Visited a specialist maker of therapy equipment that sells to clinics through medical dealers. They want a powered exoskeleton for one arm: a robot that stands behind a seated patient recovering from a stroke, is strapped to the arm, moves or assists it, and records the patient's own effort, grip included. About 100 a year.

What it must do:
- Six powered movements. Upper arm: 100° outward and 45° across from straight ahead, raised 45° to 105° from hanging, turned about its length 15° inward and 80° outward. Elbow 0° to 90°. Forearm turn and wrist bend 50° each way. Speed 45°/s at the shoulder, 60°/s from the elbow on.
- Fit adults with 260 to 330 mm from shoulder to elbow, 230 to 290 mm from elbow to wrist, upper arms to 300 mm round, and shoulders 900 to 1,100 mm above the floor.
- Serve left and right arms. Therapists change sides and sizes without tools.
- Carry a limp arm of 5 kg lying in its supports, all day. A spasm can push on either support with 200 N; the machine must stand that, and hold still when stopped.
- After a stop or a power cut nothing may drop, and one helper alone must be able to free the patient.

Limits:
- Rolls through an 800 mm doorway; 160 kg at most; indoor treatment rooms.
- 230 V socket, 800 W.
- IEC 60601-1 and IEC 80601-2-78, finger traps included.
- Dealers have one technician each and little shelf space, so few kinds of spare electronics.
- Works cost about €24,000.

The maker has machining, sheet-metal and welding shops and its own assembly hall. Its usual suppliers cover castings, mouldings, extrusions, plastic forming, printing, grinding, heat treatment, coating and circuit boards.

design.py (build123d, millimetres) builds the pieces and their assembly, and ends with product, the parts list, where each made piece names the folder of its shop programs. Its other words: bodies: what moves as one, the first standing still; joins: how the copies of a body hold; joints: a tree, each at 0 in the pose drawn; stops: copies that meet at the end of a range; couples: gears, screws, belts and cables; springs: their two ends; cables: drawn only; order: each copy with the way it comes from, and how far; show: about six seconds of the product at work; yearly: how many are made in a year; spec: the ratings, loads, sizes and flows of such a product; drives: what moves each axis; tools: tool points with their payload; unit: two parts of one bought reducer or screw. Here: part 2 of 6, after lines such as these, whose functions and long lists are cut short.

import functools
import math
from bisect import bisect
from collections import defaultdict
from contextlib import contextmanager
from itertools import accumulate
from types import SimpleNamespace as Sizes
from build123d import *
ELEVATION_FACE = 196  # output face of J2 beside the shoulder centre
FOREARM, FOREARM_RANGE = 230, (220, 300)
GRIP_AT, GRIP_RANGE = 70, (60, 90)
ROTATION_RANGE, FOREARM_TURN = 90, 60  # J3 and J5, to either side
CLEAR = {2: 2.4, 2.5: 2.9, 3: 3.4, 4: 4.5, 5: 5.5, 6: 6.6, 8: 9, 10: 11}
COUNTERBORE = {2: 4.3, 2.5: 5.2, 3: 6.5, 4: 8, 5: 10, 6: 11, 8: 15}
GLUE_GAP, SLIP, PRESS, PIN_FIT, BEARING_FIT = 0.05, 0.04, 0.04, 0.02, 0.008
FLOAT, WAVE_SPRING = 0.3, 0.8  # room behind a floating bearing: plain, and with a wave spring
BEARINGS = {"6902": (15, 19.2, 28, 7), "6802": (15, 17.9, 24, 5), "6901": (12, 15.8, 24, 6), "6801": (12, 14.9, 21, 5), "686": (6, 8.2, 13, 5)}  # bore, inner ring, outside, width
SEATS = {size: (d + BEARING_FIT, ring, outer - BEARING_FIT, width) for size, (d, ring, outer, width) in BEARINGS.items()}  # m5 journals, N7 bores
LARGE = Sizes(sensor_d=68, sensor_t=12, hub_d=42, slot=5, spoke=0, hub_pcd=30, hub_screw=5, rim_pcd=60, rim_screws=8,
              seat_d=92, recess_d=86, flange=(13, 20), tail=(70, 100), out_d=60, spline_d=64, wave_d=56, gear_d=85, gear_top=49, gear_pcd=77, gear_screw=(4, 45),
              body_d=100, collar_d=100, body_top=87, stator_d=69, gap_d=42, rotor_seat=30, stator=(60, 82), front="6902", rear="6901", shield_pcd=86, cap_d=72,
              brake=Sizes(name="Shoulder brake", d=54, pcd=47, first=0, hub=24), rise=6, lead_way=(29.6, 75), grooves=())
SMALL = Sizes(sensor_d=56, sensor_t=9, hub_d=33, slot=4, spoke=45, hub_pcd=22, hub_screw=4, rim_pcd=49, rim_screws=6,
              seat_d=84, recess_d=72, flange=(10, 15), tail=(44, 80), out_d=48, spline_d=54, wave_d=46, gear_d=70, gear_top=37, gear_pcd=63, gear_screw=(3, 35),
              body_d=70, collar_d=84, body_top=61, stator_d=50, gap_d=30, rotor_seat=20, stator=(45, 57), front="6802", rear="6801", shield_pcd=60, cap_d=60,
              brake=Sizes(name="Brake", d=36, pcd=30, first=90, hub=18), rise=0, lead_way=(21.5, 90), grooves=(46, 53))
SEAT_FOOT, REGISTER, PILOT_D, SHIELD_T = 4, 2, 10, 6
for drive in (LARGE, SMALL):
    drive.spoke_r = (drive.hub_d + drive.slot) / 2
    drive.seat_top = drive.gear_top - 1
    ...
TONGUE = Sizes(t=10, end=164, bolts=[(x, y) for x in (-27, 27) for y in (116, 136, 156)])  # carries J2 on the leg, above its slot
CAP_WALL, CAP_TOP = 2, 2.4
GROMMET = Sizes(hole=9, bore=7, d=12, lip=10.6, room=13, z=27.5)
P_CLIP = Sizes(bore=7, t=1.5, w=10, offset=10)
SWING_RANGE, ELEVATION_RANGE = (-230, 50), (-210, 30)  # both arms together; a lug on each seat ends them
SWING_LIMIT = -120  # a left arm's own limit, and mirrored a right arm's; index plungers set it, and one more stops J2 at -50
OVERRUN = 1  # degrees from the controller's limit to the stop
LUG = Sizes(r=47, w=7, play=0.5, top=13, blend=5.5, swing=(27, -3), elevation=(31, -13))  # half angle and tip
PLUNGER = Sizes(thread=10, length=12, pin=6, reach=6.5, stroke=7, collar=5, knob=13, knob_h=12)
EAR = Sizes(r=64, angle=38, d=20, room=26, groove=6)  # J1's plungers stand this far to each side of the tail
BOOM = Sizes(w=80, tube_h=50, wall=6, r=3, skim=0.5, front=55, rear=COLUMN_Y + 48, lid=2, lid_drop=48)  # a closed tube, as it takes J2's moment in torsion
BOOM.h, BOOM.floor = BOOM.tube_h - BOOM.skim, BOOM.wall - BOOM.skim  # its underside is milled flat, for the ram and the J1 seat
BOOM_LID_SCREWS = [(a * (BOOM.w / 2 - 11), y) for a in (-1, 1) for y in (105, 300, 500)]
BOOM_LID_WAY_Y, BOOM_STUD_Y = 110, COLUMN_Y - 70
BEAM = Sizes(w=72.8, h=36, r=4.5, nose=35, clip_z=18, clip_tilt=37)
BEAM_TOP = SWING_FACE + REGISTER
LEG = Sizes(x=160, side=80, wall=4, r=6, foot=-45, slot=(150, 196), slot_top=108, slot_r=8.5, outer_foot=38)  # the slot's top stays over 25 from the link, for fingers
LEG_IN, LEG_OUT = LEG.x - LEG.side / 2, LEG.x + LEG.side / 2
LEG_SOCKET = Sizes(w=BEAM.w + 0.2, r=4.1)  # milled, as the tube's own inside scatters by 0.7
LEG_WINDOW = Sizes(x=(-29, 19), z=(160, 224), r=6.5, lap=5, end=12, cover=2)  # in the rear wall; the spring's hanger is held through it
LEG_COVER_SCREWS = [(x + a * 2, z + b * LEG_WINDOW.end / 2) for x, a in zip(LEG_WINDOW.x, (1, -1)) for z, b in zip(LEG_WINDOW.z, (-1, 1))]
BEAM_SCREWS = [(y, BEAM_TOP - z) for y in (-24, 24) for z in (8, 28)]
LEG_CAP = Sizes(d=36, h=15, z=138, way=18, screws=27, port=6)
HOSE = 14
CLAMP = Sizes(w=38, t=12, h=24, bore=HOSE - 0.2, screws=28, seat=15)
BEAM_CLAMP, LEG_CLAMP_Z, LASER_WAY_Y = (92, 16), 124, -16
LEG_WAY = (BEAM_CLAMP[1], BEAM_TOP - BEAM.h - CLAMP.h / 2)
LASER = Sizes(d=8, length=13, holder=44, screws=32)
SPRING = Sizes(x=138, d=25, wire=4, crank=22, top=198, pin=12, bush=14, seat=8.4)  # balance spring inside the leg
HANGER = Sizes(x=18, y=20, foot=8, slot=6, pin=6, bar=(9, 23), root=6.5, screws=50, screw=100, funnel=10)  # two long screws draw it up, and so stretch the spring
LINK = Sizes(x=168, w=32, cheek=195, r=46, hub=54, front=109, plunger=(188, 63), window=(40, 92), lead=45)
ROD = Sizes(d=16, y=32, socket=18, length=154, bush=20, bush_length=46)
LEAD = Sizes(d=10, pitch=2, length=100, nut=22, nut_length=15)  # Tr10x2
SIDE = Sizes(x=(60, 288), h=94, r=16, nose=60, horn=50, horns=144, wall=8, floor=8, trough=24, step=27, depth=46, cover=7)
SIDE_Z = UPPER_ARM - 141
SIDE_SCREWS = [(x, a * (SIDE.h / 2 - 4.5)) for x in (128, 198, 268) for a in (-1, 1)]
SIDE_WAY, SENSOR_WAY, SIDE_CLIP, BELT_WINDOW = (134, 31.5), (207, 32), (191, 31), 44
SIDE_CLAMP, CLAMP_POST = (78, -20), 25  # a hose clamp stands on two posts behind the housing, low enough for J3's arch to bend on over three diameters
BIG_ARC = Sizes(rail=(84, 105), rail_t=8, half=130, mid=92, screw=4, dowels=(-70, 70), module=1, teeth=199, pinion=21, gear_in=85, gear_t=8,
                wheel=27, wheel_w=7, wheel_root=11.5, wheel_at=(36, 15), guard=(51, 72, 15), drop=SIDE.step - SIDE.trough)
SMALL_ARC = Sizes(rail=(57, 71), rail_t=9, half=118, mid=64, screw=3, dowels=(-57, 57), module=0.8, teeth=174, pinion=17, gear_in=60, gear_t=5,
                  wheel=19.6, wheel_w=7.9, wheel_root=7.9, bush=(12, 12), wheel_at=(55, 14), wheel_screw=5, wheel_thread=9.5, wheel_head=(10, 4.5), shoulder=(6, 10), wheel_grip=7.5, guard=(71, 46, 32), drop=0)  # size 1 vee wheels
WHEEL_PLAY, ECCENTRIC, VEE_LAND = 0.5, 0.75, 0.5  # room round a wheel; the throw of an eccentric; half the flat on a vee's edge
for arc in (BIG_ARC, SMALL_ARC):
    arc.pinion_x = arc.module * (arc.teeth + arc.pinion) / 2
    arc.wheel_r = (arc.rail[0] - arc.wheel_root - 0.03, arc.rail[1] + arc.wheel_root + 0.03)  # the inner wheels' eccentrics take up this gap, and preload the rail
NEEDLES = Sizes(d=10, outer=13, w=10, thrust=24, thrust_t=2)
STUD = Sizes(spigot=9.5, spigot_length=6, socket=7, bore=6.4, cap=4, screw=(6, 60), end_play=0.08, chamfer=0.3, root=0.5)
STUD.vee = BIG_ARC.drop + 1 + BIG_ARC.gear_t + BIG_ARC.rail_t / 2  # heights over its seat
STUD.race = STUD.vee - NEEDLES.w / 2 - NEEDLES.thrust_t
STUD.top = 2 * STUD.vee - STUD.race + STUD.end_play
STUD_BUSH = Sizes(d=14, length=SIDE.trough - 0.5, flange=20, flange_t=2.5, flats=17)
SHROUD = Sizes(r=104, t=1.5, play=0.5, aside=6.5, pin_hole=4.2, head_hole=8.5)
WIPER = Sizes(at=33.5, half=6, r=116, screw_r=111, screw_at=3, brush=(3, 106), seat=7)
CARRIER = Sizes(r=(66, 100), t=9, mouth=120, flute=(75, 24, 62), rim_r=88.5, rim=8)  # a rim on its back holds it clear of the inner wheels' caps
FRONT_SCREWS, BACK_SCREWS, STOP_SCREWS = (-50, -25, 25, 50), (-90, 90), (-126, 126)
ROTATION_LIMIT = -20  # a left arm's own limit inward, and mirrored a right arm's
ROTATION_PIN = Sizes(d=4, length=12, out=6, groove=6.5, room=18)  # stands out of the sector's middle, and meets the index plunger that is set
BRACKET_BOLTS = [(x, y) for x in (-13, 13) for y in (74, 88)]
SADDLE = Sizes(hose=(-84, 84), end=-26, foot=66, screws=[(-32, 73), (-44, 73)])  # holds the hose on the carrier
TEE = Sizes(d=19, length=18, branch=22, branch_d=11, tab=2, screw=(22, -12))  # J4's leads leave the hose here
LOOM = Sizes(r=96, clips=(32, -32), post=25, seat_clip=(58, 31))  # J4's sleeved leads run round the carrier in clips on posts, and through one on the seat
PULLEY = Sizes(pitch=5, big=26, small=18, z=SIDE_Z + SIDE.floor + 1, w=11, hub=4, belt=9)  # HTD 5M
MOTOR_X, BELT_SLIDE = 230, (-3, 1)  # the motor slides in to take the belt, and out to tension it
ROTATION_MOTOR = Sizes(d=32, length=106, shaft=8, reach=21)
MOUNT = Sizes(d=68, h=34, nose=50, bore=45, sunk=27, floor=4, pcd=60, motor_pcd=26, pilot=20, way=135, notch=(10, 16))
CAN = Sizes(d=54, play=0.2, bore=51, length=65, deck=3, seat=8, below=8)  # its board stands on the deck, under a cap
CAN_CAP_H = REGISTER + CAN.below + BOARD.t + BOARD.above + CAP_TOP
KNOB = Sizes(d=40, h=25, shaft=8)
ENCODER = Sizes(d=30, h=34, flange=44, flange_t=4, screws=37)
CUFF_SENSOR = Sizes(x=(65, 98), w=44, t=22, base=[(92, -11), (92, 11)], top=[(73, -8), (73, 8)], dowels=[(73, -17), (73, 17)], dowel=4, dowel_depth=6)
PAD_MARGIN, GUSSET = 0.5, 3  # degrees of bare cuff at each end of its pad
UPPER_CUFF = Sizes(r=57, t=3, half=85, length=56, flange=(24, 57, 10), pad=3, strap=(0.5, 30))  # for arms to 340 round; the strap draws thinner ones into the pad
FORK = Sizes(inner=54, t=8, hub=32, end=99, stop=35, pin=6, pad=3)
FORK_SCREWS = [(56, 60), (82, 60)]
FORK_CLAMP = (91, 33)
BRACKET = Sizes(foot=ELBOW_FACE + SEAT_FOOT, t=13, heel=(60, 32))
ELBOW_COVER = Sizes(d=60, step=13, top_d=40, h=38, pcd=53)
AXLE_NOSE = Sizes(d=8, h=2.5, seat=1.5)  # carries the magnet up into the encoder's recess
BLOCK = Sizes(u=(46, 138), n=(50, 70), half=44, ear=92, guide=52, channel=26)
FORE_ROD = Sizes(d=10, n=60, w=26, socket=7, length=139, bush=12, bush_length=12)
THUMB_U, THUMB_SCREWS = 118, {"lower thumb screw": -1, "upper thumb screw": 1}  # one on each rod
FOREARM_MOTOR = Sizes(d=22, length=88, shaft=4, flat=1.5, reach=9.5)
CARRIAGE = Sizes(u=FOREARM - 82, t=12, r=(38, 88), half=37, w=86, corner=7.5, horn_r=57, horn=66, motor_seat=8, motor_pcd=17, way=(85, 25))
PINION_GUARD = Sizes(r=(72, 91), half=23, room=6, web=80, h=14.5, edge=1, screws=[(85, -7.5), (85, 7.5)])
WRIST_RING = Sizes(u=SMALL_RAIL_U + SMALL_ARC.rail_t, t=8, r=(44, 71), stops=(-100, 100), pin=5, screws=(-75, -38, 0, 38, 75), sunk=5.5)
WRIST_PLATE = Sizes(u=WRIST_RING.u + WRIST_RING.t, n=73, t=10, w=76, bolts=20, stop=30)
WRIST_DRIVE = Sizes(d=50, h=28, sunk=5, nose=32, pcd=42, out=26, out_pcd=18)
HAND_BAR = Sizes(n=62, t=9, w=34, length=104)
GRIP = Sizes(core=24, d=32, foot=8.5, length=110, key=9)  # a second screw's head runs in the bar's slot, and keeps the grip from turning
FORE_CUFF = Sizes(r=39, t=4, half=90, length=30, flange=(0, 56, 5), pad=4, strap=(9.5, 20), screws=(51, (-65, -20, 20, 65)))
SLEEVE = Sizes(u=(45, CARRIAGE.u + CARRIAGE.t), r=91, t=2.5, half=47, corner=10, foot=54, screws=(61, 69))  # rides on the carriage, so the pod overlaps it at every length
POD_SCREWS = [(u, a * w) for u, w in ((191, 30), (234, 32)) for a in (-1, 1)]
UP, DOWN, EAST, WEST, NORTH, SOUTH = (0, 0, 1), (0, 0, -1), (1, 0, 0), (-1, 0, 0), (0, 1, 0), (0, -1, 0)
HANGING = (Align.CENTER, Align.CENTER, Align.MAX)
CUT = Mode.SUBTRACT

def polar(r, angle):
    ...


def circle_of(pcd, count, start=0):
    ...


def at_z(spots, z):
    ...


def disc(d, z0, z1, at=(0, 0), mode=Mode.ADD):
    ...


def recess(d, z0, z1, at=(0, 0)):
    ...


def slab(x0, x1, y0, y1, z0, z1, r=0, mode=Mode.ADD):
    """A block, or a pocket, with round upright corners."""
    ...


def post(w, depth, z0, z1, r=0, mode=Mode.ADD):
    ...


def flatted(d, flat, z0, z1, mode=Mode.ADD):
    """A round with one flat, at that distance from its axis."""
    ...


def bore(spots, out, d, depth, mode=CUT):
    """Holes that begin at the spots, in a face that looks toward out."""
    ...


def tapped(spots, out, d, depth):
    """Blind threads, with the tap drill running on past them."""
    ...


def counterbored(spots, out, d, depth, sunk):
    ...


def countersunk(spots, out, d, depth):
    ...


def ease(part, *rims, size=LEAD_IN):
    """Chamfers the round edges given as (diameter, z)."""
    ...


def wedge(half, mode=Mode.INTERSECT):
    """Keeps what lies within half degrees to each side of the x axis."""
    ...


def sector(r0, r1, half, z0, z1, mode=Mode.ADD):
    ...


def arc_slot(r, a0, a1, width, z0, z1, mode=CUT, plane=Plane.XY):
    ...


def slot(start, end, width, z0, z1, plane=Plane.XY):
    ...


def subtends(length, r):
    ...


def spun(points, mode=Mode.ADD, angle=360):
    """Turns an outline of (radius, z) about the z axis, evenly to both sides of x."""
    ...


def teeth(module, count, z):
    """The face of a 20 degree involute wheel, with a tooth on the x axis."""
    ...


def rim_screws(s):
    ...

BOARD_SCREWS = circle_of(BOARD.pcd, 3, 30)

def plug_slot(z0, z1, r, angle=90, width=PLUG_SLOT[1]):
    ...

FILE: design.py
def make_boom_lid():
    """Covers the holes in the boom's roof, on which it lies at z = 0, and is bent down over both open ends."""
    t, length = BOOM.lid, BOOM.rear - BOOM.front
    with BuildPart() as part:
        with BuildSketch(Plane.YZ), Locations(((BOOM.front + BOOM.rear) / 2, -BOOM.h)):
            for out, mode in ((t, Mode.ADD), (0, CUT)):
                RectangleRounded(length + 2 * (t + out), 2 * (BOOM.h + out), t + out, mode=mode)
        extrude(amount=BOOM.w / 2, both=True)
        split(bisect_by=Plane.XY.offset(-BOOM.lid_drop))
        bore(at_z(BOOM_LID_SCREWS, t), UP, CLEAR[3], t)
        recess(GROMMET.hole, 0, t, (0, BOOM_LID_WAY_Y))
    return part.part


HANGER_SCREWS = [(0, a * HANGER.screws / 2) for a in (-1, 1)]


def make_shoulder_beam():
    end, floor = LEG_OUT - LEG.wall, BEAM.h - EAR.groove
    lug_end = 90 - SWING_RANGE[1] - OVERRUN - LUG.swing[0] + subtends(LUG.play, LUG.r)
    pin_end = 90 + EAR.angle + SWING_LIMIT - OVERRUN + subtends(LUG.play, EAR.r)
    with BuildPart() as part:
        with BuildSketch() as outline:
            with Locations((-BEAM.w / 2, 0)):
                Rectangle(end + BEAM.w / 2, BEAM.w, align=(Align.MIN, Align.CENTER))
            fillet(outline.vertices().group_by(Axis.X)[-1], BEAM.r)  # these corners lead it into the leg
            Rectangle(BEAM.w, BEAM.w, align=(Align.MAX, Align.CENTER), mode=CUT)
            Circle(BEAM.w / 2)
            with Locations((-BEAM.nose, 0)):  # a flat for the trunk's clip
                Rectangle(BEAM.w, BEAM.w, align=(Align.MAX, Align.CENTER), mode=CUT)
        extrude(amount=BEAM.h)
        tapped([(-BEAM.nose, 0, BEAM.clip_z)], WEST, 4, 10)
        recess(LARGE.sensor_d + SLIP, BEAM.h - REGISTER, BEAM.h)
        for r, start, width in ((LUG.r, lug_end, LUG.w), (EAR.r, pin_end, PLUNGER.pin)):  # the seat's lug and its plungers stop in these
            arc_slot(r, start, 80, width + 2 * LUG.play, floor, BEAM.h)
            arc_slot(r, -80, -start, width + 2 * LUG.play, floor, BEAM.h)
        counterbored(at_z(rim_screws(LARGE), 0), DOWN, 4, BEAM.h, BEAM.h - REGISTER - 7)
        slab(42, 82, -28, 28, 0, floor - 6, 7, CUT)  # lightening pockets
        slab(152, 176, -28, 28, 0, floor, 7, CUT)
        counterbored([(SPRING.x, y, BEAM.h) for _, y in HANGER_SCREWS], UP, 6, BEAM.h, 7)
        tapped([(end, y, z - BEAM_TOP + BEAM.h) for y, z in BEAM_SCREWS], EAST, 6, 14)
        tapped([(BEAM_CLAMP[0], BEAM_CLAMP[1] + a * CLAMP.screws / 2, 0) for a in (-1, 1)], DOWN, 4, 10)
        tapped(at_z(circle_of(LASER.screws, 2, 90), 0), DOWN, 3, 8)
        recess(6.5, 0, BEAM.h, (LARGE.spoke_r, 0))  # the torque sensor's lead and plug come down here
        slab(-3.5, 50, -3.5, 3.5, 0, 6, 3.4, CUT)  # grooves for it and the laser's
        slab(74, 156, LASER_WAY_Y - 3.5, LASER_WAY_Y + 3.5, 0, 6, 3.4, CUT)
        ease(part, (LARGE.sensor_d + SLIP, BEAM.h))
    return part.part


def make_shoulder_leg():
    """z runs up from the J2 axis; the arm link swings through the slot at the foot."""
    half, w = LEG.side / 2, LEG_WINDOW
    with BuildPart() as part:
        post(LEG.side, LEG.side, LEG.foot, BEAM_TOP, LEG.r)
        post(LEG.side - 2 * LEG.wall, LEG.side - 2 * LEG.wall, LEG.foot, BEAM_TOP, LEG.r - LEG.wall, CUT)
        with BuildSketch(Plane.XZ) as cuts:
            a, b = (x - LEG.x for x in LEG.slot)
            Polygon((a, LEG.foot), (half, LEG.foot), (half, LEG.outer_foot), (b, LEG.outer_foot), (b, LEG.slot_top), (a, LEG.slot_top), align=None)
            fillet(cuts.vertices().group_by(Axis.Y)[-1], LEG.slot_r)
            with Locations((-half, BEAM_TOP)):
                Rectangle(2 * LEG.r, 2 * BEAM.h)
        extrude(amount=half, both=True, mode=CUT)
        slab(-LEG.side, half - LEG.wall, -LEG_SOCKET.w / 2, LEG_SOCKET.w / 2, BEAM_TOP - BEAM.h, BEAM_TOP, LEG_SOCKET.r, CUT)
        with BuildSketch(Plane.XZ.offset(-half)), Locations((sum(w.x) / 2, sum(w.z) / 2)):
            RectangleRounded(w.x[1] - w.x[0], w.z[1] - w.z[0], w.r)
        extrude(amount=LEG.wall, mode=CUT)
        bore([(x, half, z) for x, z in LEG_COVER_SCREWS], NORTH, 3, LEG.wall)
        bore([(half, y, z) for y, z in BEAM_SCREWS + TONGUE.bolts], EAST, CLEAR[6], LEG.wall)
        bore([(-half, y, z) for y, z in TONGUE.bolts], WEST, 11, LEG.wall)  # the J2 bolts go in through these
        bore([(half, 0, LEG_CAP.z)], EAST, GROMMET.hole, LEG.wall)
        bore([(-half, *LEG_WAY)], WEST, HOSE + 1, LEG.wall)
        bore([(-half, a * CLAMP.screws / 2, LEG_CLAMP_Z) for a in (-1, 1)], WEST, 4, LEG.wall)
        bore([(-half, 0, a * LASER.screws / 2) for a in (-1, 1)], WEST, 3, LEG.wall)
        bore([(-half, 0, 0)], WEST, 6.5, LEG.wall)
    return part.part


def make_leg_cover():
    w = LEG_WINDOW
    with BuildPart() as part:
        slab(w.x[0] - w.lap, w.x[1] + w.lap, w.z[0] - w.end, w.z[1] + w.end, 0, w.cover, w.lap)
        bore(at_z(LEG_COVER_SCREWS, w.cover), UP, CLEAR[3], w.cover)
    return part.part


def make_leg_cap():
    """Covers the J2 cable where it leaves the leg."""
    with BuildPart() as part:
        disc(LEG_CAP.d, 0, LEG_CAP.h)
        ease(part, (LEG_CAP.d, LEG_CAP.h), size=3)
        recess(LEG_CAP.way, 0, LEG_CAP.h - 3)
        counterbored(at_z(circle_of(LEG_CAP.screws, 2), LEG_CAP.h), UP, 3, LEG_CAP.h, LEG_CAP.h - 6)
        bore([(0, -LEG_CAP.d / 2, LEG_CAP.port)], SOUTH, GROMMET.hole, LEG_CAP.d / 2)
    return part.part


def make_laser_holder():
    with BuildPart() as part:
        disc(LASER.holder, 0, 8)
        disc(24, 8, LASER.length + 2)
        recess(LASER.d + GLUE_GAP, 1, LASER.length + 2)
        recess(5, 0, 1)
        ease(part, (LASER.holder, 8), (24, LASER.length + 2), size=1)
        ease(part, (LASER.d + GLUE_GAP, LASER.length + 2))
        counterbored(at_z(circle_of(LASER.screws, 2), 8), UP, 3, 8, 3.5)
    return part.part


def make_hose_clamp():
    """One half, split at y = 0; two close on a corrugated hose."""
    with BuildPart() as part:
        with BuildSketch() as outline:
            Rectangle(CLAMP.w, CLAMP.h / 2, align=(Align.CENTER, Align.MIN))
            chamfer(outline.vertices().group_by(Axis.Y)[-1], 0.5)
            Circle(CLAMP.bore / 2, mode=CUT)
        extrude(amount=CLAMP.t / 2, both=True)
        counterbored([(a * CLAMP.screws / 2, CLAMP.h / 2, 0) for a in (-1, 1)], NORTH, 4, CLAMP.h / 2, CLAMP.h - CLAMP.seat)
    return part.part


def make_spring_hanger():
    """A clevis with a cross bar; its pin lies at the origin, and its stem seats on the beam."""
    top, (low, high) = BEAM_TOP - BEAM.h - SPRING.top, HANGER.bar
    with BuildPart() as part:
        with BuildSketch(Plane.YZ) as outline:
            with Locations((0, -HANGER.foot)):
                Rectangle(HANGER.y, top + HANGER.foot, align=(Align.CENTER, Align.MIN))
            with Locations((0, low)):
                Rectangle(HANGER.screws + 12, high - low, align=(Align.CENTER, Align.MIN))
            fillet(outline.vertices().filter_by(lambda v: abs(v.X) < HANGER.y and low - 1 < v.Y < high + 1), HANGER.root)
        extrude(amount=HANGER.x / 2, both=True)
        post(HANGER.slot, HANGER.screws + 12, -HANGER.foot, low, mode=CUT)
        bore([(HANGER.x / 2, 0, 0)], EAST, HANGER.pin - PIN_FIT, HANGER.x)
        bore(at_z(HANGER_SCREWS, high), UP, 6, high - low)
        with Locations(*at_z(HANGER_SCREWS, high)):  # funnels for the screws' tips
            Cone(3, HANGER.funnel / 2, HANGER.funnel / 2 - 3, align=HANGING, mode=CUT)
    return part.part


CRANK_SHOULDER = LINK.x - LINK.w / 2 - SPRING.x - SPRING.seat / 2


def make_spring_pin():
    with BuildPart() as part:
        disc(18, 0, CRANK_SHOULDER)
        disc(SPRING.pin - SLIP, CRANK_SHOULDER, CRANK_SHOULDER + SPRING.seat)
        recess(8.5, 0, CRANK_SHOULDER + SPRING.seat)
        ease(part, (18, 0), (18, CRANK_SHOULDER))
    return part.part


# ================================================================ upper arm and curved guide
LINK_FACE = Plane((ELEVATION_FACE - LINK.x, 0, 0), UP, EAST)  # the J2 drive's output face, with x along the link


def make_arm_link():
    """x runs from the plane of the rods to the J2 drive."""
    inner, cheek, boss = -LINK.w / 2, LINK.cheek - LINK.x, ELEVATION_FACE + REGISTER - LINK.x
    rods, floor = [(0, a * ROD.y, LINK.front) for a in (-1, 1)], LUG.elevation[1] - LUG.play
    sweep = LUG.elevation[0] + 90 + ELEVATION_RANGE[1] + OVERRUN - subtends(LUG.play, LUG.r)
    pin_x, pin_z = LINK.plunger[0] - LINK.x, LINK.plunger[1]
    with BuildPart() as part:
        with BuildSketch(Plane.YZ.offset(inner)) as outline:
            Circle(LINK.hub)
            Rectangle(2 * LINK.r, LINK.front, align=(Align.CENTER, Align.MIN))
            fillet(outline.vertices().filter_by(lambda v: 1 < v.Y < LINK.hub), 20)
        extrude(amount=cheek - inner)
        bore([(boss, 0, 0)], EAST, LARGE.sensor_d + 4, boss, Mode.ADD)
        bore([(boss, 0, 0)], EAST, LARGE.sensor_d + SLIP, REGISTER)
        for a in (-1, 1):  # the seat's lug runs in this groove, out of a finger's reach
            arc_slot(LUG.r, 0, a * sweep, LUG.w + 2 * LUG.play, floor, 0, plane=LINK_FACE)
        counterbored([(inner, y, z) for y, z in rim_screws(LARGE)], WEST, 4, boss - inner, boss - inner - REGISTER - 7)
        slot(polar(LARGE.spoke_r, LINK.lead), polar(2 * LINK.r, LINK.lead), 6.5, floor - 3, REGISTER, LINK_FACE)  # the torque sensor's lead passes under the lug
        with BuildSketch(LINK_FACE.offset(-20)) as window:  # for the fingers that pull the plunger
            with Locations((pin_z, 0)):
                RectangleRounded(LINK.window[1] - pin_z, LINK.window[0], 8.5, align=(Align.MIN, Align.CENTER))
        extrude(window.sketch, 20, mode=CUT)
        slab(pin_x - 7.2, cheek, -9, 9, LINK.window[1] - 9, LINK.front, mode=CUT)
        bore([(pin_x, 0, pin_z)], UP, PLUNGER.thread, pin_z - LUG.r)  # M10 x 1
        bore(rods, UP, ROD.bush - 0.5, LINK.front + LINK.hub)
        bore(rods, UP, ROD.bush, ROD.bush_length)
        bore([(0, 0, LINK.front)], UP, LEAD.d + 1, LEAD.length + 6)
        bore([(0, 0, LINK.front)], UP, LEAD.nut, LEAD.nut_length)
        bore([(inner, 0, SPRING.crank)], WEST, 8, LINK.w / 2)  # for the spring's pin
        bore([(inner, 0, LINK.front - LEAD.nut_length / 2)], WEST, 4, LINK.w / 2)  # set screw for the nut
        ease(part, (ROD.bush, LINK.front), (LEAD.nut, LINK.front))
    return part.part


def make_rod_bush():
    with BuildPart() as part:
        disc(ROD.bush + PRESS, 0, ROD.bush_length)
        recess(ROD.d + 2 * SLIP, 0, ROD.bush_length)
        ease(part, (ROD.bush + PRESS, 0), (ROD.d + 2 * SLIP, ROD.bush_length))
    return part.part


def guide_rod(d, length, thread):
    with BuildPart() as part:
        disc(d, 0, length)
        ease(part, (d, 0), (d, length))
        tapped([(0, 0, 0)], DOWN, thread, 2 * thread + 2)
        tapped([(0, 0, length)], UP, thread, 2 * thread + 2)
    return part.part


def make_upper_arm_rod():
    return guide_rod(ROD.d, ROD.length, 10)


def wheel_places(arc):
    """The two inner wheels, then the two outer ones; y points along the rail, away from its middle."""
    return [Pos(*polar(r, a * angle), -arc.drop) * Rot(0, 0, a * angle + 180 * (a < 0)) for r, angle in zip(arc.wheel_r, arc.wheel_at) for a in (-1, 1)]


def wheel_spots(arc, eccentric=0):
    return [tuple((place * Pos(0, eccentric * (k < 2))).position)[:2] for k, place in enumerate(wheel_places(arc))]


def wheel_screws(arc):
    """Where the heads of the wheels' shoulder screws bear, under the face that the wheels stand on."""
    return at_z(wheel_spots(arc, ECCENTRIC), -arc.wheel_grip)


def wheel_holes(arc, face):
    """Reamed for the wheels' shoulder screws, which go in from z = 0."""
    for x, y, seat in wheel_screws(arc):
        recess(arc.shoulder[0], 0, face, (x, y))
        recess(arc.wheel_head[0] + 0.5, 0, face + seat, (x, y))


def guard_screws(arc):
    return [polar(arc.guard[1], a * arc.guard[2]) for a in (-1, 1)]


def wheel_guard(arc, rim=0):
    """Keeps skin and fingers from the inner wheels."""
    height = arc.drop + arc.gear_t + arc.rail_t + rim
    with BuildPart() as part:
        sector(arc.wheel_r[0] - arc.wheel / 2 - 2.5, arc.rail[0] - 1, arc.guard[0], 0, height)
        fillet(part.edges().filter_by(Axis.Z), 1.5)
        bore(at_z(wheel_spots(arc)[:2], height), UP, arc.wheel + 2, height)
        counterbored(at_z(guard_screws(arc), height), UP, 3, height, height - 5)
        if arc is SMALL_ARC:
            slab(SCALE_HEAD_N - 5, arc.rail[0], -6.5, 6.5, 0, 7, mode=CUT)
    return part.part


def make_shoulder_wheel_guard():
    return wheel_guard(BIG_ARC, CARRIER.rim)


def make_large_wheel():
    """z runs from the middle of its vee. Bore and faces are the needles' races, and a groove frees the vee's root."""
    r, root, hub = BIG_ARC.wheel / 2, BIG_ARC.wheel_root, NEEDLES.thrust / 2
    half = [(NEEDLES.outer / 2, NEEDLES.w / 2), (hub, NEEDLES.w / 2), (hub, BIG_ARC.wheel_w / 2), (r, BIG_ARC.wheel_w / 2), (r, r - root), (root + VEE_LAND, VEE_LAND), (root, VEE_LAND)]
    with BuildPart() as part:
        spun(half + [(x, -z) for x, z in half[::-1]])
        ease(part, *((NEEDLES.outer, a * NEEDLES.w / 2) for a in (-1, 1)), size=STUD.chamfer)
    return part.part


def make_wheel_stud():
    """z runs from its seat; the journal's length sets the wheel's end play."""
    spigot = STUD.spigot - PIN_FIT
    with BuildPart() as part:
        disc(spigot, -STUD.spigot_length, 0)
        disc(NEEDLES.thrust, 0, STUD.race)
        disc(NEEDLES.d, STUD.race, STUD.top)
        fillet([e for e in part.edges().filter_by(GeomType.CIRCLE) if e.radius < NEEDLES.thrust / 2 - 1 and -1 < e.arc_center.Z < STUD.race + 1], STUD.root)
        recess(STUD.bore, -STUD.spigot_length, STUD.top)
        ease(part, (spigot, -STUD.spigot_length), (NEEDLES.d, STUD.top), size=STUD.chamfer)
    return part.part


def make_wheel_cap():
    with BuildPart() as part:
        disc(NEEDLES.thrust, 0, STUD.cap)
        countersunk([(0, 0, STUD.cap)], UP, STUD.screw[0], STUD.cap)
        ease(part, (NEEDLES.thrust, STUD.cap))
    return part.part


def stud_sockets(spots):
    """Reamed for the studs' spigots, with a run-out for the reamer."""
    bore(at_z(spots, SIDE.trough), UP, STUD.spigot, STUD.socket)
    bore(at_z(spots, SIDE.trough), UP, STUD.spigot - 0.5, STUD.socket + 1)


def make_eccentric_bush():
    """z runs from the back of the side housing. A spanner turns it by its flats, and the stud's nut locks it."""
    b, spot = STUD_BUSH, (0, -ECCENTRIC)
    with BuildPart() as part:
        with BuildSketch(Plane.XY.offset(-b.flange_t)):
            Circle(b.flange / 2)
            Rectangle(b.flats, b.flange, mode=Mode.INTERSECT)
        extrude(amount=b.flange_t)
        disc(b.d - SLIP / 2, 0, b.length)
        stud_sockets([spot])
        recess(CLEAR[STUD.screw[0]], -b.flange_t, b.length, spot)
        ease(part, (b.d - SLIP / 2, b.length), (STUD.spigot, b.length), size=STUD.chamfer)
    return part.part


def side_outline(nose, z, horns=False):
    """The side housing's face, hollowed to the radius nose about the arm; its horns carry the inner wheels and the wipers."""
    with BuildSketch(Plane.XY.offset(z)) as outline:
        with Locations((SIDE.x[0], 0)):
            Rectangle(SIDE.x[1] - SIDE.x[0], SIDE.h, align=(Align.MIN, Align.CENTER))
        fillet(outline.vertices().group_by(Axis.X)[-1], SIDE.r)
        if horns:
            with BuildSketch(mode=Mode.PRIVATE) as both:
                Circle(WIPER.r)
                wedge(SIDE.horn)
                Rectangle(2 * WIPER.r, SIDE.horns, mode=Mode.INTERSECT)
            add(both.sketch)
            fillet(outline.vertices().filter_by(lambda v: abs(math.hypot(v.X, v.Y) - WIPER.r) < 0.01 and abs(v.Y) > 1), 8.5)
        Circle(nose, mode=CUT)
        fillet(outline.vertices().filter_by(lambda v: v.X < nose + 10 and abs(v.Y) > 1 and (not horns or abs(v.Y) > v.X)), 2)
    return outline.sketch


PINION = (BIG_ARC.pinion_x, 0)
PINION_BEARING = SEATS["686"]
FLOATING_SEAT = BEARINGS["686"][2] + BEARING_FIT
MOUNT_SPOTS = [polar(MOUNT.pcd / 2, a) for a in (60, 120, 240, 300)]
STOP_ANGLE = OVERRUN - ROTATION_LIMIT + subtends((ROTATION_PIN.d + PLUNGER.pin) / 2, BIG_ARC.mid)
ROTATION_STOPS = {"left rotation stop": polar(BIG_ARC.mid, STOP_ANGLE), "right rotation stop": polar(BIG_ARC.mid, -STOP_ANGLE)}
ROTATION_STOP_Z = SIDE.trough - PLUNGER.reach - PLUNGER.length
WIPER_SCREWS = [polar(WIPER.screw_r, a * WIPER.screw_at) for a in (-1, 1)]
ECCENTRIC_SPOTS, FIXED_SPOTS = wheel_spots(BIG_ARC, ECCENTRIC)[:2], wheel_spots(BIG_ARC)[2:]
HOSE_POSTS = [(SIDE_CLAMP[0] + a * CLAMP.screws / 2, SIDE_CLAMP[1]) for a in (-1, 1)]


def make_side_housing():
    arc, inner, end, groove = BIG_ARC, SIDE.h / 2 - SIDE.wall, SIDE.x[1] - SIDE.wall, SIDE.trough - 4
    rods, belt = [(LINK.x, a * ROD.y) for a in (-1, 1)], [pulley_radius(count) + 3.5 for count in (PULLEY.big, PULLEY.small)]
    with BuildPart() as part:
        extrude(side_outline(SIDE.nose, 0, horns=True), SIDE.step)
        extrude(side_outline(arc.rail[1], SIDE.step), SIDE.depth - SIDE.step)
        recess(2 * arc.rail[1], SIDE.trough, SIDE.step)  # the rear shroud runs over this face, and the wheels' studs stand on it
        slab(SIDE.nose, end, -inner, inner, SIDE.step, SIDE.depth, 9, CUT)
        bore(at_z(FIXED_SPOTS, SIDE.depth), UP, arc.wheel + 2, SIDE.depth - SIDE.trough)  # room for the outer wheels
        bore(at_z(rods, SIDE.depth), UP, 19, SIDE.depth - SIDE.trough)  # room for the rod screws
        with BuildSketch(Plane.XY.offset(SIDE.floor)):  # belt room
            with Locations(PINION):
                Circle(belt[0])
            Polygon((PINION[0], -belt[0]), (MOTOR_X, -belt[1]), (MOTOR_X, belt[1]), (PINION[0], belt[0]), align=None)
            for x0, x1 in ((PINION[0] + 15, LINK.x - 14), (SIDE_CLIP[0] + 7, end)):
                with Locations(((x0 + x1) / 2, 0)):
                    RectangleRounded(x1 - x0, 2 * inner, 9)
        extrude(amount=SIDE.step - SIDE.floor, mode=CUT)
        for a in (-1, 1):  # the stop screws run out in these
            arc_slot(arc.mid, a * (STOP_SCREWS[1] - ROTATION_RANGE), a * (SIDE.horn + 10), 9, groove, SIDE.trough)
        arc_slot(arc.mid, -SIDE.horn, SIDE.horn, ROTATION_PIN.groove, groove, SIDE.trough)  # the sector's pin runs right through
        slot((arc.mid - SHROUD.aside, 0), (arc.mid, 0), ROTATION_PIN.groove, groove, SIDE.trough)
        bore(at_z(ROTATION_STOPS.values(), 0), DOWN, PLUNGER.thread, SIDE.trough)  # M10 x 1
        bore(at_z(ROTATION_STOPS.values(), SIDE.trough), UP, CLEAR[PLUNGER.thread], SIDE.trough - groove)
        bore(at_z(ROTATION_STOPS.values(), 0), DOWN, ROTATION_PIN.room, ROTATION_STOP_Z)
        tapped(at_z(HOSE_POSTS, 0), DOWN, 4, 9)
        tapped([(Rot(0, 0, a * WIPER.at) * Pos(*spot, SIDE.step)).position for spot in WIPER_SCREWS for a in (-1, 1)], UP, 3, 7)
        bore(at_z(rods, 0), DOWN, ROD.d + SLIP / 2, ROD.socket)
        bore(at_z(rods, 0), DOWN, CLEAR[10], SIDE.trough)
        recess(PINION_BEARING[2], SIDE.floor - PINION_BEARING[3], SIDE.floor, PINION)
        recess(10.5, 0, SIDE.floor, PINION)
        recess(LEAD.d + 2, 0, SIDE.floor, (LINK.x, 0))
        for spot in (SIDE_WAY, SENSOR_WAY):
            recess(GROMMET.hole, 0, SIDE.floor, spot)
            recess(GROMMET.room, CAP_WALL, SIDE.floor, spot)
        recess(BELT_WINDOW, 0, SIDE.floor, (MOTOR_X, 0))  # the belt is laid on the small pulley, and its tension tried, through here
        bore([(MOTOR_X + x, y, 0) for x, y in MOUNT_SPOTS], DOWN, 4.5, SIDE.floor)  # a key reaches the belt's tensioning screws through these
        bore([(PINION[0] + x, y, 0) for x, y in ENCODER_SCREWS], DOWN, 3, SIDE.floor)
        bore(at_z(ECCENTRIC_SPOTS, SIDE.trough), UP, STUD_BUSH.d, SIDE.trough)
        stud_sockets(FIXED_SPOTS)
        bore(at_z(FIXED_SPOTS, 0), DOWN, CLEAR[STUD.screw[0]], SIDE.trough)
        tapped(at_z(guard_screws(arc), SIDE.trough), UP, 3, 8)
        tapped([(*SIDE_CLIP, SIDE.step)], UP, 4, 10)
        tapped(at_z(SIDE_SCREWS, SIDE.depth), UP, 3, 8)
        ease(part, (PINION_BEARING[2], SIDE.floor), (ROD.d + SLIP / 2, 0), (STUD.spigot, SIDE.trough))
    return part.part


def make_side_housing_cover():
    with BuildPart() as part:
        extrude(side_outline(CARRIER.r[1] + 1.5, 0), SIDE.cover)
        with BuildSketch():  # slots, to tension the belt
            with Locations((MOTOR_X + sum(BELT_SLIDE) / 2, 0)):
                SlotCenterToCenter(BELT_SLIDE[1] - BELT_SLIDE[0], MOUNT.nose + 0.2)
                with Locations(*MOUNT_SPOTS):
                    SlotCenterToCenter(BELT_SLIDE[1] - BELT_SLIDE[0], CLEAR[3])
        extrude(amount=SIDE.cover, mode=CUT)
        recess(FLOATING_SEAT, 0, PINION_BEARING[3] + FLOAT, PINION)  # H6: the cover lifts off its bearing
        recess(KNOB.shaft + 2, 0, SIDE.cover, (LINK.x, 0))
        bore(at_z(FIXED_SPOTS, 0), DOWN, NEEDLES.thrust + 2, round(SIDE.trough + STUD.top + STUD.cap + WHEEL_PLAY - SIDE.depth, 1))  # room for the outer wheels' caps
        countersunk(at_z(SIDE_SCREWS, SIDE.cover), UP, 3, SIDE.cover)
        ease(part, (FLOATING_SEAT, 0))
    return part.part


PULLEY_PIN = PULLEY.z + PULLEY.w + PULLEY.hub / 2


def make_pinion_shaft():
    """z runs from the back of the side housing."""
    arc, journal = BIG_ARC, PINION_BEARING[0]
    with BuildPart() as part:
        disc(journal, 1, SIDE.depth + PINION_BEARING[3])
        disc(8 - 0.02, SIDE.floor, SIDE.depth)
        disc(10, SIDE.trough, SIDE.step)
        ease(part, (journal, 1), (journal, SIDE.depth + PINION_BEARING[3]), size=0.3)
        extrude(teeth(arc.module, arc.pinion, SIDE.step), arc.gear_t - 2 * SHROUD.play, UP)
        bore([(10, 0, PULLEY_PIN - SIDE_Z)], EAST, 2.5, 20)
    return part.part


MOUNT_WAY_R, MOTOR_SCREWS = (ROTATION_MOTOR.d + MOUNT.bore) / 4, circle_of(MOUNT.motor_pcd, 4)

def make_motor_mount():
    """z runs from the face of the side housing's cover."""
    with BuildPart() as part:
        disc(MOUNT.nose, -MOUNT.sunk, 0)
        disc(MOUNT.d, 0, MOUNT.h)
        recess(MOUNT.pilot, -MOUNT.sunk, 0)
        recess(MOUNT.bore, MOUNT.floor - MOUNT.sunk, MOUNT.h)
        recess(CAN.d + CAN.play, MOUNT.h - CAN.seat, MOUNT.h)
        ease(part, (MOUNT.d, MOUNT.h), size=2)
        ease(part, (MOUNT.nose, -MOUNT.sunk), (CAN.d + CAN.play, MOUNT.h), (MOUNT.pilot, MOUNT.floor - MOUNT.sunk))
        countersunk(at_z(MOTOR_SCREWS, -MOUNT.sunk), DOWN, 3, MOUNT.floor)
        slot(polar(MOUNT.bore / 2 - 1, MOUNT.way), polar(MOUNT.nose, MOUNT.way), MOUNT.notch[0], -MOUNT.sunk, MOUNT.notch[1] - MOUNT.sunk)  # the leads come in here, well over the belt
        tapped(at_z(MOUNT_SPOTS, 0), DOWN, 3, 9)
        bore([(0, -MOUNT.d / 2, MOUNT.h - CAN.seat / 2 - 1)], SOUTH, 4, 9)  # set screw for the can
    return part.part


def make_motor_can():
    with BuildPart() as part:
        disc(CAN.d, 0, CAN.length - REGISTER)
        disc(CAN.bore - 0.2, 0, CAN.length)
        recess(CAN.bore - 2, 0, CAN.length - CAN.deck)
        ease(part, (CAN.d, 0), (CAN.bore - 0.2, CAN.length))
        bore(at_z(BOARD_SCREWS, CAN.length), UP, 3, CAN.deck)
        plug_slot(CAN.length - CAN.deck, CAN.length, MOUNT_WAY_R + 1, width=7)
    return part.part


def make_motor_can_cap():
    with BuildPart() as part:
        disc(CAN.d, 0, CAN_CAP_H)
        recess(CAN.bore, 0, CAN_CAP_H - CAP_TOP)
        ease(part, (CAN.d, CAN_CAP_H), size=1.5)
        ease(part, (CAN.bore, 0))
        bore(at_z(BOARD_SCREWS, CAN_CAP_H), UP, CLEAR[3], CAP_TOP)
    return part.part


def rail_section(arc):
    (a, b), t, land = arc.rail, arc.rail_t / 2, VEE_LAND
    return [(a + t, 0), (b - t, 0), (b - land, t - land), (b - land, t + land), (b - t, 2 * t), (a + t, 2 * t), (a + land, t + land), (a + land, t - land)]


def on_rail(arc, angles, z):
    return [(*polar(arc.mid, a), z) for a in angles]


def vee_rail(arc, angles):
    with BuildPart() as part:
        spun(rail_section(arc), angle=2 * arc.half)
        bore(on_rail(arc, angles, arc.rail_t), UP, CLEAR[arc.screw], arc.rail_t)
        bore(on_rail(arc, arc.dowels, arc.rail_t), UP, arc.screw + PIN_FIT, arc.rail_t)  # ground after hardening, in one holding with the vees
    return part.part


def make_shoulder_rail():
    return vee_rail(BIG_ARC, FRONT_SCREWS + BACK_SCREWS + STOP_SCREWS)


def toothed_sector(arc):
    extrude(teeth(arc.module, arc.teeth, 0), arc.gear_t, UP)
    sector(arc.gear_in, arc.pinion_x, arc.half, 0, arc.gear_t, Mode.INTERSECT)
    bore(on_rail(arc, arc.dowels, 0), DOWN, arc.screw - PIN_FIT, arc.gear_t)  # two dowels set teeth, rail and carrier on one centre


def make_shoulder_sector():
    arc = BIG_ARC
    with BuildPart() as part:
        toothed_sector(arc)
        bore(on_rail(arc, FRONT_SCREWS, 0), DOWN, arc.screw, arc.gear_t)
        bore(on_rail(arc, STOP_SCREWS, 0), DOWN, CLEAR[arc.screw], arc.gear_t)
        counterbored(on_rail(arc, BACK_SCREWS, 0), DOWN, arc.screw, arc.gear_t, 4.5)
        bore(on_rail(arc, [0], 0), DOWN, ROTATION_PIN.d - PIN_FIT, arc.gear_t)
    return part.part


def make_tooth_shroud():
    arc = BIG_ARC
    with BuildPart() as part:
        sector(arc.gear_in, SHROUD.r, arc.half, 0, SHROUD.t)
        fillet(part.edges().filter_by(Axis.Z), 3)
        for angles, d in ((FRONT_SCREWS + STOP_SCREWS, CLEAR[arc.screw]), (BACK_SCREWS, SHROUD.head_hole), ((0, *arc.dowels), SHROUD.pin_hole)):
            bore(on_rail(arc, angles, SHROUD.t), UP, d, SHROUD.t)
    return part.part


CHANNEL = BIG_ARC.gear_t - 2 * SHROUD.play
TOOTH_TIP = BIG_ARC.module * (BIG_ARC.teeth / 2 + 1)


def make_tooth_wiper():
    """Follows shroud, channel and rail; z runs from the housing's step."""
    w, play, top = WIPER, SHROUD.play, SIDE.depth - SIDE.step
    low, mid, high = wheel_levels(BIG_ARC)
    rim, shroud, tongue, edge = CARRIER.r[1] + play, SHROUD.r + play, BIG_ARC.rail[1] - 1.5, BIG_ARC.rail[1] + play
    vee = [(tongue, high + 1), (tongue, high - 1), (edge, mid + 0.5), (edge, mid - 0.5), (tongue, low + 1), (tongue, low)]
    outline = [(TOOTH_TIP + play, 0), (w.r, 0), (w.r, top), (rim, top), (rim, high + 1), *vee, (shroud, low), (shroud, CHANNEL), (TOOTH_TIP + play, CHANNEL)]
    with BuildPart() as part:
        spun(outline, angle=2 * w.half)
        sector(TOOTH_TIP, w.brush[1], w.brush[0], 0, CHANNEL, CUT)
        counterbored(at_z(WIPER_SCREWS, top), UP, 3, top, top - w.seat)
    return part.part


LOOM_POSTS = [polar(LOOM.r - P_CLIP.offset, a) for a in LOOM.clips]


def make_guide_carrier():
    arc, (flute_r, start, end), rim = BIG_ARC, CARRIER.flute, CARRIER.rim
    with BuildPart() as part:
        with BuildSketch(Plane.XY.offset(-rim)) as outline:
            Circle(CARRIER.r[1])
            Circle(CARRIER.r[0], mode=CUT)
            wedge(arc.half)
            Rectangle(2 * CARRIER.r[1], CARRIER.mouth, align=(Align.MAX, Align.CENTER), mode=CUT)
            fillet(outline.vertices().filter_by(lambda v: v.X < -1), 3)
        extrude(amount=rim + CARRIER.t)
        recess(2 * CARRIER.rim_r, -rim, 0)
        for a in (-1, 1):
            arc_slot(flute_r, a * start, a * end, 13, CARRIER.t - 3, CARRIER.t)
        counterbored(on_rail(arc, FRONT_SCREWS, CARRIER.t), UP, arc.screw, rim + CARRIER.t, 4)
        tapped(on_rail(arc, BACK_SCREWS + STOP_SCREWS, -rim), DOWN, arc.screw, 9)
        bore(on_rail(arc, arc.dowels, CARRIER.t), UP, arc.screw + PIN_FIT, rim + CARRIER.t)
        tapped(at_z(CUFF_SENSOR.base, CARRIER.t), UP, 4, 10)
        bore(at_z(SADDLE.screws + LOOM_POSTS, CARRIER.t), UP, 4, CARRIER.t)
        bore(at_z(CUFF_SENSOR.dowels, CARRIER.t), UP, CUFF_SENSOR.dowel - PIN_FIT, CARRIER.t)
        bolts = [(x, a * y, 0) for x, y in BRACKET_BOLTS for a in (-1, 1)]
        bore(bolts, UP, COUNTERBORE[5] + 4, rim)  # the rim makes room for the elbow's bolts
        counterbored(bolts, DOWN, 5, CARRIER.t, 5.2)
    return part.part


def make_hose_saddle():
    """One half of a hose clamp, drawn out into an arm."""
    (x, y), s = SADDLE.hose, SADDLE
    with BuildPart() as part:
        slab(x - CLAMP.w / 2, s.end, s.foot, y, 0, CLAMP.t, 2)
        recess(CLAMP.bore, 0, CLAMP.t, s.hose)
        counterbored(at_z(s.screws, CLAMP.t), UP, 4, CLAMP.t, 4)
        recess(4, 0, CLAMP.t, (x + TEE.screw[0], y + TEE.screw[1]))
        tapped([(x + a * CLAMP.screws / 2, y, CLAMP.t / 2) for a in (-1, 1)], NORTH, 4, 11)
    return part.part


def cuff_shell(cuff, z0, screws, screw):
    """A half shell, with a flange at height z0 that stiffens it all round."""
    (centre, r, t), outside = cuff.flange, cuff.r + cuff.t
    sector(cuff.r, outside, cuff.half, 0, cuff.length)
    fillet(edges().filter_by(Axis.Z), cuff.t / 3)
    with BuildSketch(Plane.XY.offset(z0)) as flange:
        with Locations((centre, 0)):
            Circle(r)
        if centre:
            Circle(outside)
            fillet(flange.vertices().filter_by(lambda v: abs(v.Y) > 1), 12)
        Circle(cuff.r + 1, mode=CUT)
        wedge(cuff.half - 3)
    extrude(flange.sketch, t)
    bore(at_z(screws, z0), DOWN, CLEAR[screw], t)


def cuff_pad(cuff):
    with BuildPart() as part:
        sector(cuff.r - cuff.pad, cuff.r, cuff.half - PAD_MARGIN, 0, cuff.length)
    return part.part


def make_upper_arm_cuff():
    """Of metal, so that it gives 0.1 under 200 N and leaves all of that to its sensor."""
    z0 = CARRIER.t + CUFF_SENSOR.t
    with BuildPart() as part:
        cuff_shell(UPPER_CUFF, z0, CUFF_SENSOR.top, 5)
        bore(at_z(CUFF_SENSOR.dowels, z0), DOWN, CUFF_SENSOR.dowel - PIN_FIT, UPPER_CUFF.flange[2])
    return part.part


def make_upper_arm_pad():
    return cuff_pad(UPPER_CUFF)


# ================================================================ elbow
FORK_HEADING = math.degrees(math.atan2(BLOCK.n[0] + 10, BLOCK.u[0] + 20))
STOP_PIN = polar(FORK.stop, FORK_HEADING)
ELBOW_RANGE = (0, 100)
ENCODER_SCREWS = circle_of(ENCODER.screws, 2)
COVER_SCREWS = circle_of(ELBOW_COVER.pcd, 3, 30)


def make_elbow_bracket():
    """Carries the upper elbow bearing; y points back to the guide carrier."""
    _, _, outer, width = SEATS["6902"]
    tail_w, tail = SMALL.tail
    with BuildPart() as part:
        with BuildSketch() as outline:
            Circle(SMALL.seat_d / 2)
            Rectangle(tail_w, tail, align=(Align.CENTER, Align.MIN))
            fillet(outline.vertices().filter_by(lambda v: 1 < v.Y < tail - 1), 12)
        extrude(amount=BRACKET.t)
        slab(-tail_w / 2, tail_w / 2, BRACKET.heel[0], tail, BRACKET.t, BRACKET.heel[1])
        recess(outer, 0, width)
        recess(outer - 5, 0, BRACKET.t)
        straight = 270 + FORK_HEADING
        arc_slot(FORK.stop, straight - ELBOW_RANGE[1] - 1, straight - ELBOW_RANGE[0] + 1, FORK.pin + 0.5, 0, 5)  # hard stops
        tapped([(x, tail, y - BRACKET.foot) for x, y in BRACKET_BOLTS], NORTH, 5, 13.5)
        tapped(at_z(ENCODER_SCREWS, BRACKET.t), UP, 3, 8)
        counterbored(at_z(COVER_SCREWS, 0), DOWN, 3, BRACKET.t, 3.5)
        ease(part, (outer, 0))
    return part.part


def make_encoder_cover():
    c = ELBOW_COVER
    with BuildPart() as part:
        disc(c.d, 0, c.step)
        disc(c.top_d, c.step, c.h)
        recess(ENCODER.flange + 0.4, 0, c.step - 4)
        recess(c.top_d - 5, 0, c.h - 3)
        ease(part, (c.d, c.step), (c.top_d, c.h), size=2)
        ease(part, (ENCODER.flange + 0.4, 0))
        tapped(at_z(COVER_SCREWS, 0), DOWN, 3, 9)
        bore([(0, c.d / 2, 8)], NORTH, 5, 14)  # encoder lead
    return part.part


AXLE_TOP = BRACKET.foot + BRACKET.t - 2 - FORK.inner
AXLE_TIP = AXLE_TOP + AXLE_NOSE.h


def make_elbow_axle():
    """z runs from the inner face of the upper fork plate."""
    with BuildPart() as part:
        disc(23, 0, 2)
        disc(18 + PRESS, 2, BRACKET.foot - FORK.inner)
        disc(journal := BEARINGS["6902"][0] - 0.02, 2, AXLE_TOP)  # g6: it floats in its bearing
        ease(part, (18 + PRESS, BRACKET.foot - FORK.inner), (journal, AXLE_TOP))
        disc(AXLE_NOSE.d, AXLE_TOP, AXLE_TIP)
        recess(6 + GLUE_GAP, AXLE_TIP - AXLE_NOSE.seat, AXLE_TIP)
    return part.part


def fork_outline():
    with BuildSketch() as outline:
        Circle(FORK.hub)
        Polygon(polar(FORK.hub - 8, -50), (FORK.end, 12), (FORK.end, BLOCK.n[1]), (BLOCK.u[0] - 4, BLOCK.n[1]), polar(FORK.hub - 8, 120), align=None)
        fillet(outline.vertices().filter_by(lambda v: Vector(v).length > FORK.hub + 1), 6)
        fillet(outline.vertices().filter_by(lambda v: abs(Vector(v).length - FORK.hub) < 0.01 and v.X < FORK.hub - 0.01), 10)
    return outline.sketch


def make_lower_fork_plate():
    with BuildPart() as part:
        extrude(fork_outline(), FORK.t)
        recess(SMALL.sensor_d + SLIP, 0, REGISTER)
        countersunk(at_z(rim_screws(SMALL), FORK.t), UP, 4, FORK.t)
        countersunk(at_z(FORK_SCREWS, 0), DOWN, 6, FORK.t)
        ease(part, (SMALL.sensor_d + SLIP, 0))
    return part.part


FORK_CLAMP_SCREWS = [(FORK_CLAMP[0], FORK_CLAMP[1] + a * CLAMP.screws / 2) for a in (-1, 1)]


def make_upper_fork_plate():
    with BuildPart() as part:
        extrude(fork_outline(), FORK.t)
        recess(18, 0, FORK.t)
        recess(23.5, 0, 2)
        recess(FORK.pin - PIN_FIT, 0, FORK.t, STOP_PIN)
        bore(at_z(FORK_SCREWS, FORK.t), UP, CLEAR[6], FORK.t)  # the plate finds the bearing's axis in these
        bore(at_z(FORK_CLAMP_SCREWS, FORK.t), UP, 4, FORK.t)
        ease(part, (18, 2))
    return part.part


def make_fork_pad():
    with BuildPart() as part:
        with BuildSketch():
            add(fork_outline())
            with Locations((0, BLOCK.n[0] - 0.5)):
                Rectangle(4 * FORK.end, FORK.end, align=(Align.CENTER, Align.MIN), mode=CUT)
        extrude(amount=FORK.pad)
    return part.part


# ================================================================ forearm and wrist: x is n, y is w and z is u, unless said
FORE_RODS = [(FORE_ROD.n, a * FORE_ROD.w) for a in (-1, 1)]
FORE_MOTOR = (SMALL_ARC.pinion_x, 0)
SCALE_HEAD_N = SMALL_ARC.gear_in - 6
CARRIAGE_WAY, SCALE_WAY = polar(*CARRIAGE.way), (SCALE_HEAD_N + 3.5, 4.5)


def make_forearm_block():
    (u0, u1), (n0, n1), rod = BLOCK.u, BLOCK.n, FORE_ROD
    with BuildPart() as part:
        with BuildSketch(Plane.YZ.offset(n0)) as outline, Locations((0, u0)):
            Rectangle(2 * BLOCK.half, u1 - u0, align=(Align.CENTER, Align.MIN))
            Rectangle(2 * FORK.inner, BLOCK.ear - u0, align=(Align.CENTER, Align.MIN))
            fillet(outline.vertices().filter_by(lambda v: abs(v.Y - BLOCK.ear) < 1 and abs(v.X) < FORK.inner - 1), 6.5)
        extrude(amount=n1 - n0)
        slab(n1 - 8, n1, -BLOCK.channel / 2, BLOCK.channel / 2, u0, u1, mode=CUT)  # room for the J5 motor
        bore(at_z(FORE_RODS, u1), UP, rod.bush - 0.5, BLOCK.guide)
        bore(at_z(FORE_RODS, u1), UP, rod.bush, rod.bush_length)  # a bush at each end of the guide
        bore(at_z(FORE_RODS, u1 - BLOCK.guide), DOWN, rod.bush, rod.bush_length)
        bore(at_z(FORE_RODS, u0), DOWN, rod.bush + 1, u1 - u0 - BLOCK.guide)
        for a in (-1, 1):
            tapped([(n, a * FORK.inner, u) for u, n in FORK_SCREWS], (0, a, 0), 6, 14)
            bore([(rod.n, a * BLOCK.half, THUMB_U)], (0, a, 0), 5, BLOCK.half - rod.w)
        ease(part, (rod.bush, u1))
    return part.part


def make_forearm_rod():
    return guide_rod(FORE_ROD.d, FORE_ROD.length, 6)


def make_forearm_carriage():
    """Its horns carry the inner wheels, and its flanks stop the heads of two screws in the sector."""
    c, arc = CARRIAGE, SMALL_ARC
    with BuildPart() as part:
        with BuildSketch() as outline:
            Circle(c.r[1])
            Circle(c.r[0], mode=CUT)
            wedge(c.half)
            Rectangle(4 * c.r[1], c.w, mode=Mode.INTERSECT)
            fillet(outline.vertices().filter_by(lambda v: abs(v.Y) > 1).group_by(Axis.X)[-1], c.corner)
            with BuildSketch(mode=Mode.PRIVATE) as horns:
                Circle(c.horn_r)
                Circle(c.r[0], mode=CUT)
                wedge(c.horn)
            add(horns.sketch)
            fillet(outline.vertices().filter_by(lambda v: abs(v.Y) > c.w / 2 - 10 and v.X < FORE_ROD.n), 3)
        extrude(amount=c.t)
        for a in (-1, 1):
            tapped([(n, a * c.w / 2, c.t / 2) for n in SLEEVE.screws], (0, a, 0), 3, 6)
        bore(at_z(FORE_RODS, 0), DOWN, FORE_ROD.d + SLIP / 2, FORE_ROD.socket)
        countersunk(at_z(FORE_RODS, c.t), UP, 6, c.t)
        slot(FORE_MOTOR, (c.r[1], 0), FOREARM_MOTOR.d + 0.1, 0, c.motor_seat)
        recess(11, 0, c.t, FORE_MOTOR)
        counterbored([(FORE_MOTOR[0] + x, y, c.t) for x, y in circle_of(c.motor_pcd, 3, 60)], UP, 2, c.t - c.motor_seat, 2.2)
        wheel_holes(arc, c.t)
        slot(CARRIAGE_WAY, polar(c.r[1] + 10, c.way[1]), 6.5, 0, c.t)  # ways for the motor's and the scale head's leads
        slot(SCALE_WAY, CARRIAGE_WAY, 3.4, c.t - 2, c.t)
        bore(at_z([(SCALE_HEAD_N, 0), *guard_screws(arc)], c.t), UP, 3, c.t)
        bore(at_z(PINION_GUARD.screws, c.t), UP, 2, c.t - c.motor_seat)
        ease(part, (FORE_ROD.d + SLIP / 2, 0))
    return part.part


def make_forearm_wheel_guard():
    return wheel_guard(SMALL_ARC)


def make_forearm_pinion():
    arc = SMALL_ARC
    with BuildPart() as part:
        disc(10, -4.5, 0)
        extrude(teeth(arc.module, arc.pinion, 0), arc.gear_t - 0.5, UP)
        flatted(FOREARM_MOTOR.shaft + GLUE_GAP, FOREARM_MOTOR.flat + GLUE_GAP / 2, -4.5, arc.gear_t, CUT)  # bonded on the gearmotor's D-shaft
    return part.part


def make_pinion_guard():
    """Keeps fingers and leads from the J5 pinion and the outer wheels, where the pod leaves them bare."""
    g, arc = PINION_GUARD, SMALL_ARC
    with BuildPart() as part:
        sector(*g.r, g.half, 0, g.h)
        fillet(part.edges().filter_by(lambda e: e.center().Z > 1), g.edge)
        bore(at_z(wheel_spots(arc)[2:], g.h), UP, arc.wheel + 2 * WHEEL_PLAY, g.h)
        recess(arc.module * (arc.pinion + 2) + 2 * WHEEL_PLAY, 0, g.room, FORE_MOTOR)
        slab(0, g.web, -arc.wheel, arc.wheel, 0, g.room, mode=CUT)  # the pinion's room opens into the wheels'
        sector(CARRIAGE.r[1], g.r[1] + 1, CARRIAGE.half, 0, WHEEL_PLAY, CUT)  # clears the sleeve's end
        counterbored(at_z(g.screws, g.h), UP, 2, g.h, g.h - 3)
    return part.part


def make_forearm_rail():
    return vee_rail(SMALL_ARC, WRIST_RING.screws + WRIST_RING.stops)


def make_forearm_sector():
    arc = SMALL_ARC
    with BuildPart() as part:
        toothed_sector(arc)
        bore(on_rail(arc, WRIST_RING.screws, 0), DOWN, arc.screw, arc.gear_t)
        bore(on_rail(arc, WRIST_RING.stops, 0), DOWN, CLEAR[arc.screw], arc.gear_t)
    return part.part


FORE_CUFF_SCREWS = [polar(FORE_CUFF.screws[0], a) for a in FORE_CUFF.screws[1]]
PLATE_BOLTS = [(WRIST_PLATE.n + WRIST_PLATE.t / 2, a * WRIST_PLATE.bolts) for a in (-1, 0, 1)]


def make_wrist_ring():
    ring, arc = WRIST_RING, SMALL_ARC
    with BuildPart() as part:
        with BuildSketch() as outline:
            Circle(ring.r[1])
            RectangleRounded(WRIST_PLATE.n + WRIST_PLATE.t + 1, 56, 3, align=(Align.MIN, Align.CENTER))
            fillet(outline.vertices().filter_by(lambda v: abs(Vector(v).length - ring.r[1]) < 0.01 and v.X > 1), 6.5)
            wedge(arc.half)
            Circle(ring.r[0], mode=CUT)
            fillet(outline.vertices().filter_by(lambda v: v.X < -1), 3)
        extrude(amount=ring.t)
        counterbored(on_rail(arc, ring.screws, ring.t), UP, arc.screw, ring.t, ring.sunk)
        bore(on_rail(arc, arc.dowels, ring.t), UP, arc.screw + PIN_FIT, ring.t)
        counterbored(at_z(PLATE_BOLTS, 0), DOWN, 4, ring.t, 4.2)
        bore(on_rail(arc, ring.stops, ring.t), UP, arc.screw, ring.t)
        bore(at_z(FORE_CUFF_SCREWS, ring.t), UP, 3, ring.t)
    return part.part


WRIST_RANGE = 60


def make_wrist_plate():
    """Built about the wrist axis: x is u and z is n."""
    p, drive = WRIST_PLATE, WRIST_DRIVE
    with BuildPart() as part:
        with BuildSketch():
            Circle(p.w / 2)
            Rectangle(FOREARM - p.u, p.w, align=(Align.MAX, Align.CENTER))
        extrude(amount=p.t)
        recess(drive.d + 0.2, p.t - drive.sunk, p.t)
        recess(drive.nose + SLIP, 0, p.t)
        arc_slot(p.stop, -WRIST_RANGE - 1, WRIST_RANGE + 1, WRIST_RING.pin + 0.5, 0, 4)  # hard stops
        countersunk(at_z(circle_of(drive.pcd, 4, 45), 0), DOWN, 3, p.t)
        counterbored([(u - FOREARM, w, 0) for u, w in POD_SCREWS], DOWN, 3, p.t, 3.5)
        tapped([(p.u - FOREARM, w, p.t / 2) for _, w in PLATE_BOLTS], WEST, 4, 10)
        ease(part, (drive.nose + SLIP, p.t - drive.sunk))
    return part.part


def make_hand_bar():
    """Built about the wrist axis: x points to the grip and z is n."""
    bar = HAND_BAR
    with BuildPart() as part:
        with BuildSketch():
            with Locations(((bar.length - bar.w / 2) / 2, 0)):
                SlotOverall(bar.length + bar.w / 2, bar.w)
        extrude(amount=bar.t)
        for width, z in ((CLEAR[6], 0), (COUNTERBORE[6] + 1.5, bar.t - 5)):  # the grip slides here
            slot((GRIP_RANGE[0] - GRIP.key, 0), (GRIP_RANGE[1], 0), width, z, bar.t)
        recess(WRIST_DRIVE.out + SLIP, bar.t - 1, bar.t)
        counterbored(at_z(circle_of(WRIST_DRIVE.out_pcd, 4, 45), 0), DOWN, 3, bar.t, 3.5)
        recess(WRIST_RING.pin - PIN_FIT, 0, bar.t, (WRIST_PLATE.stop, 0))
    return part.part
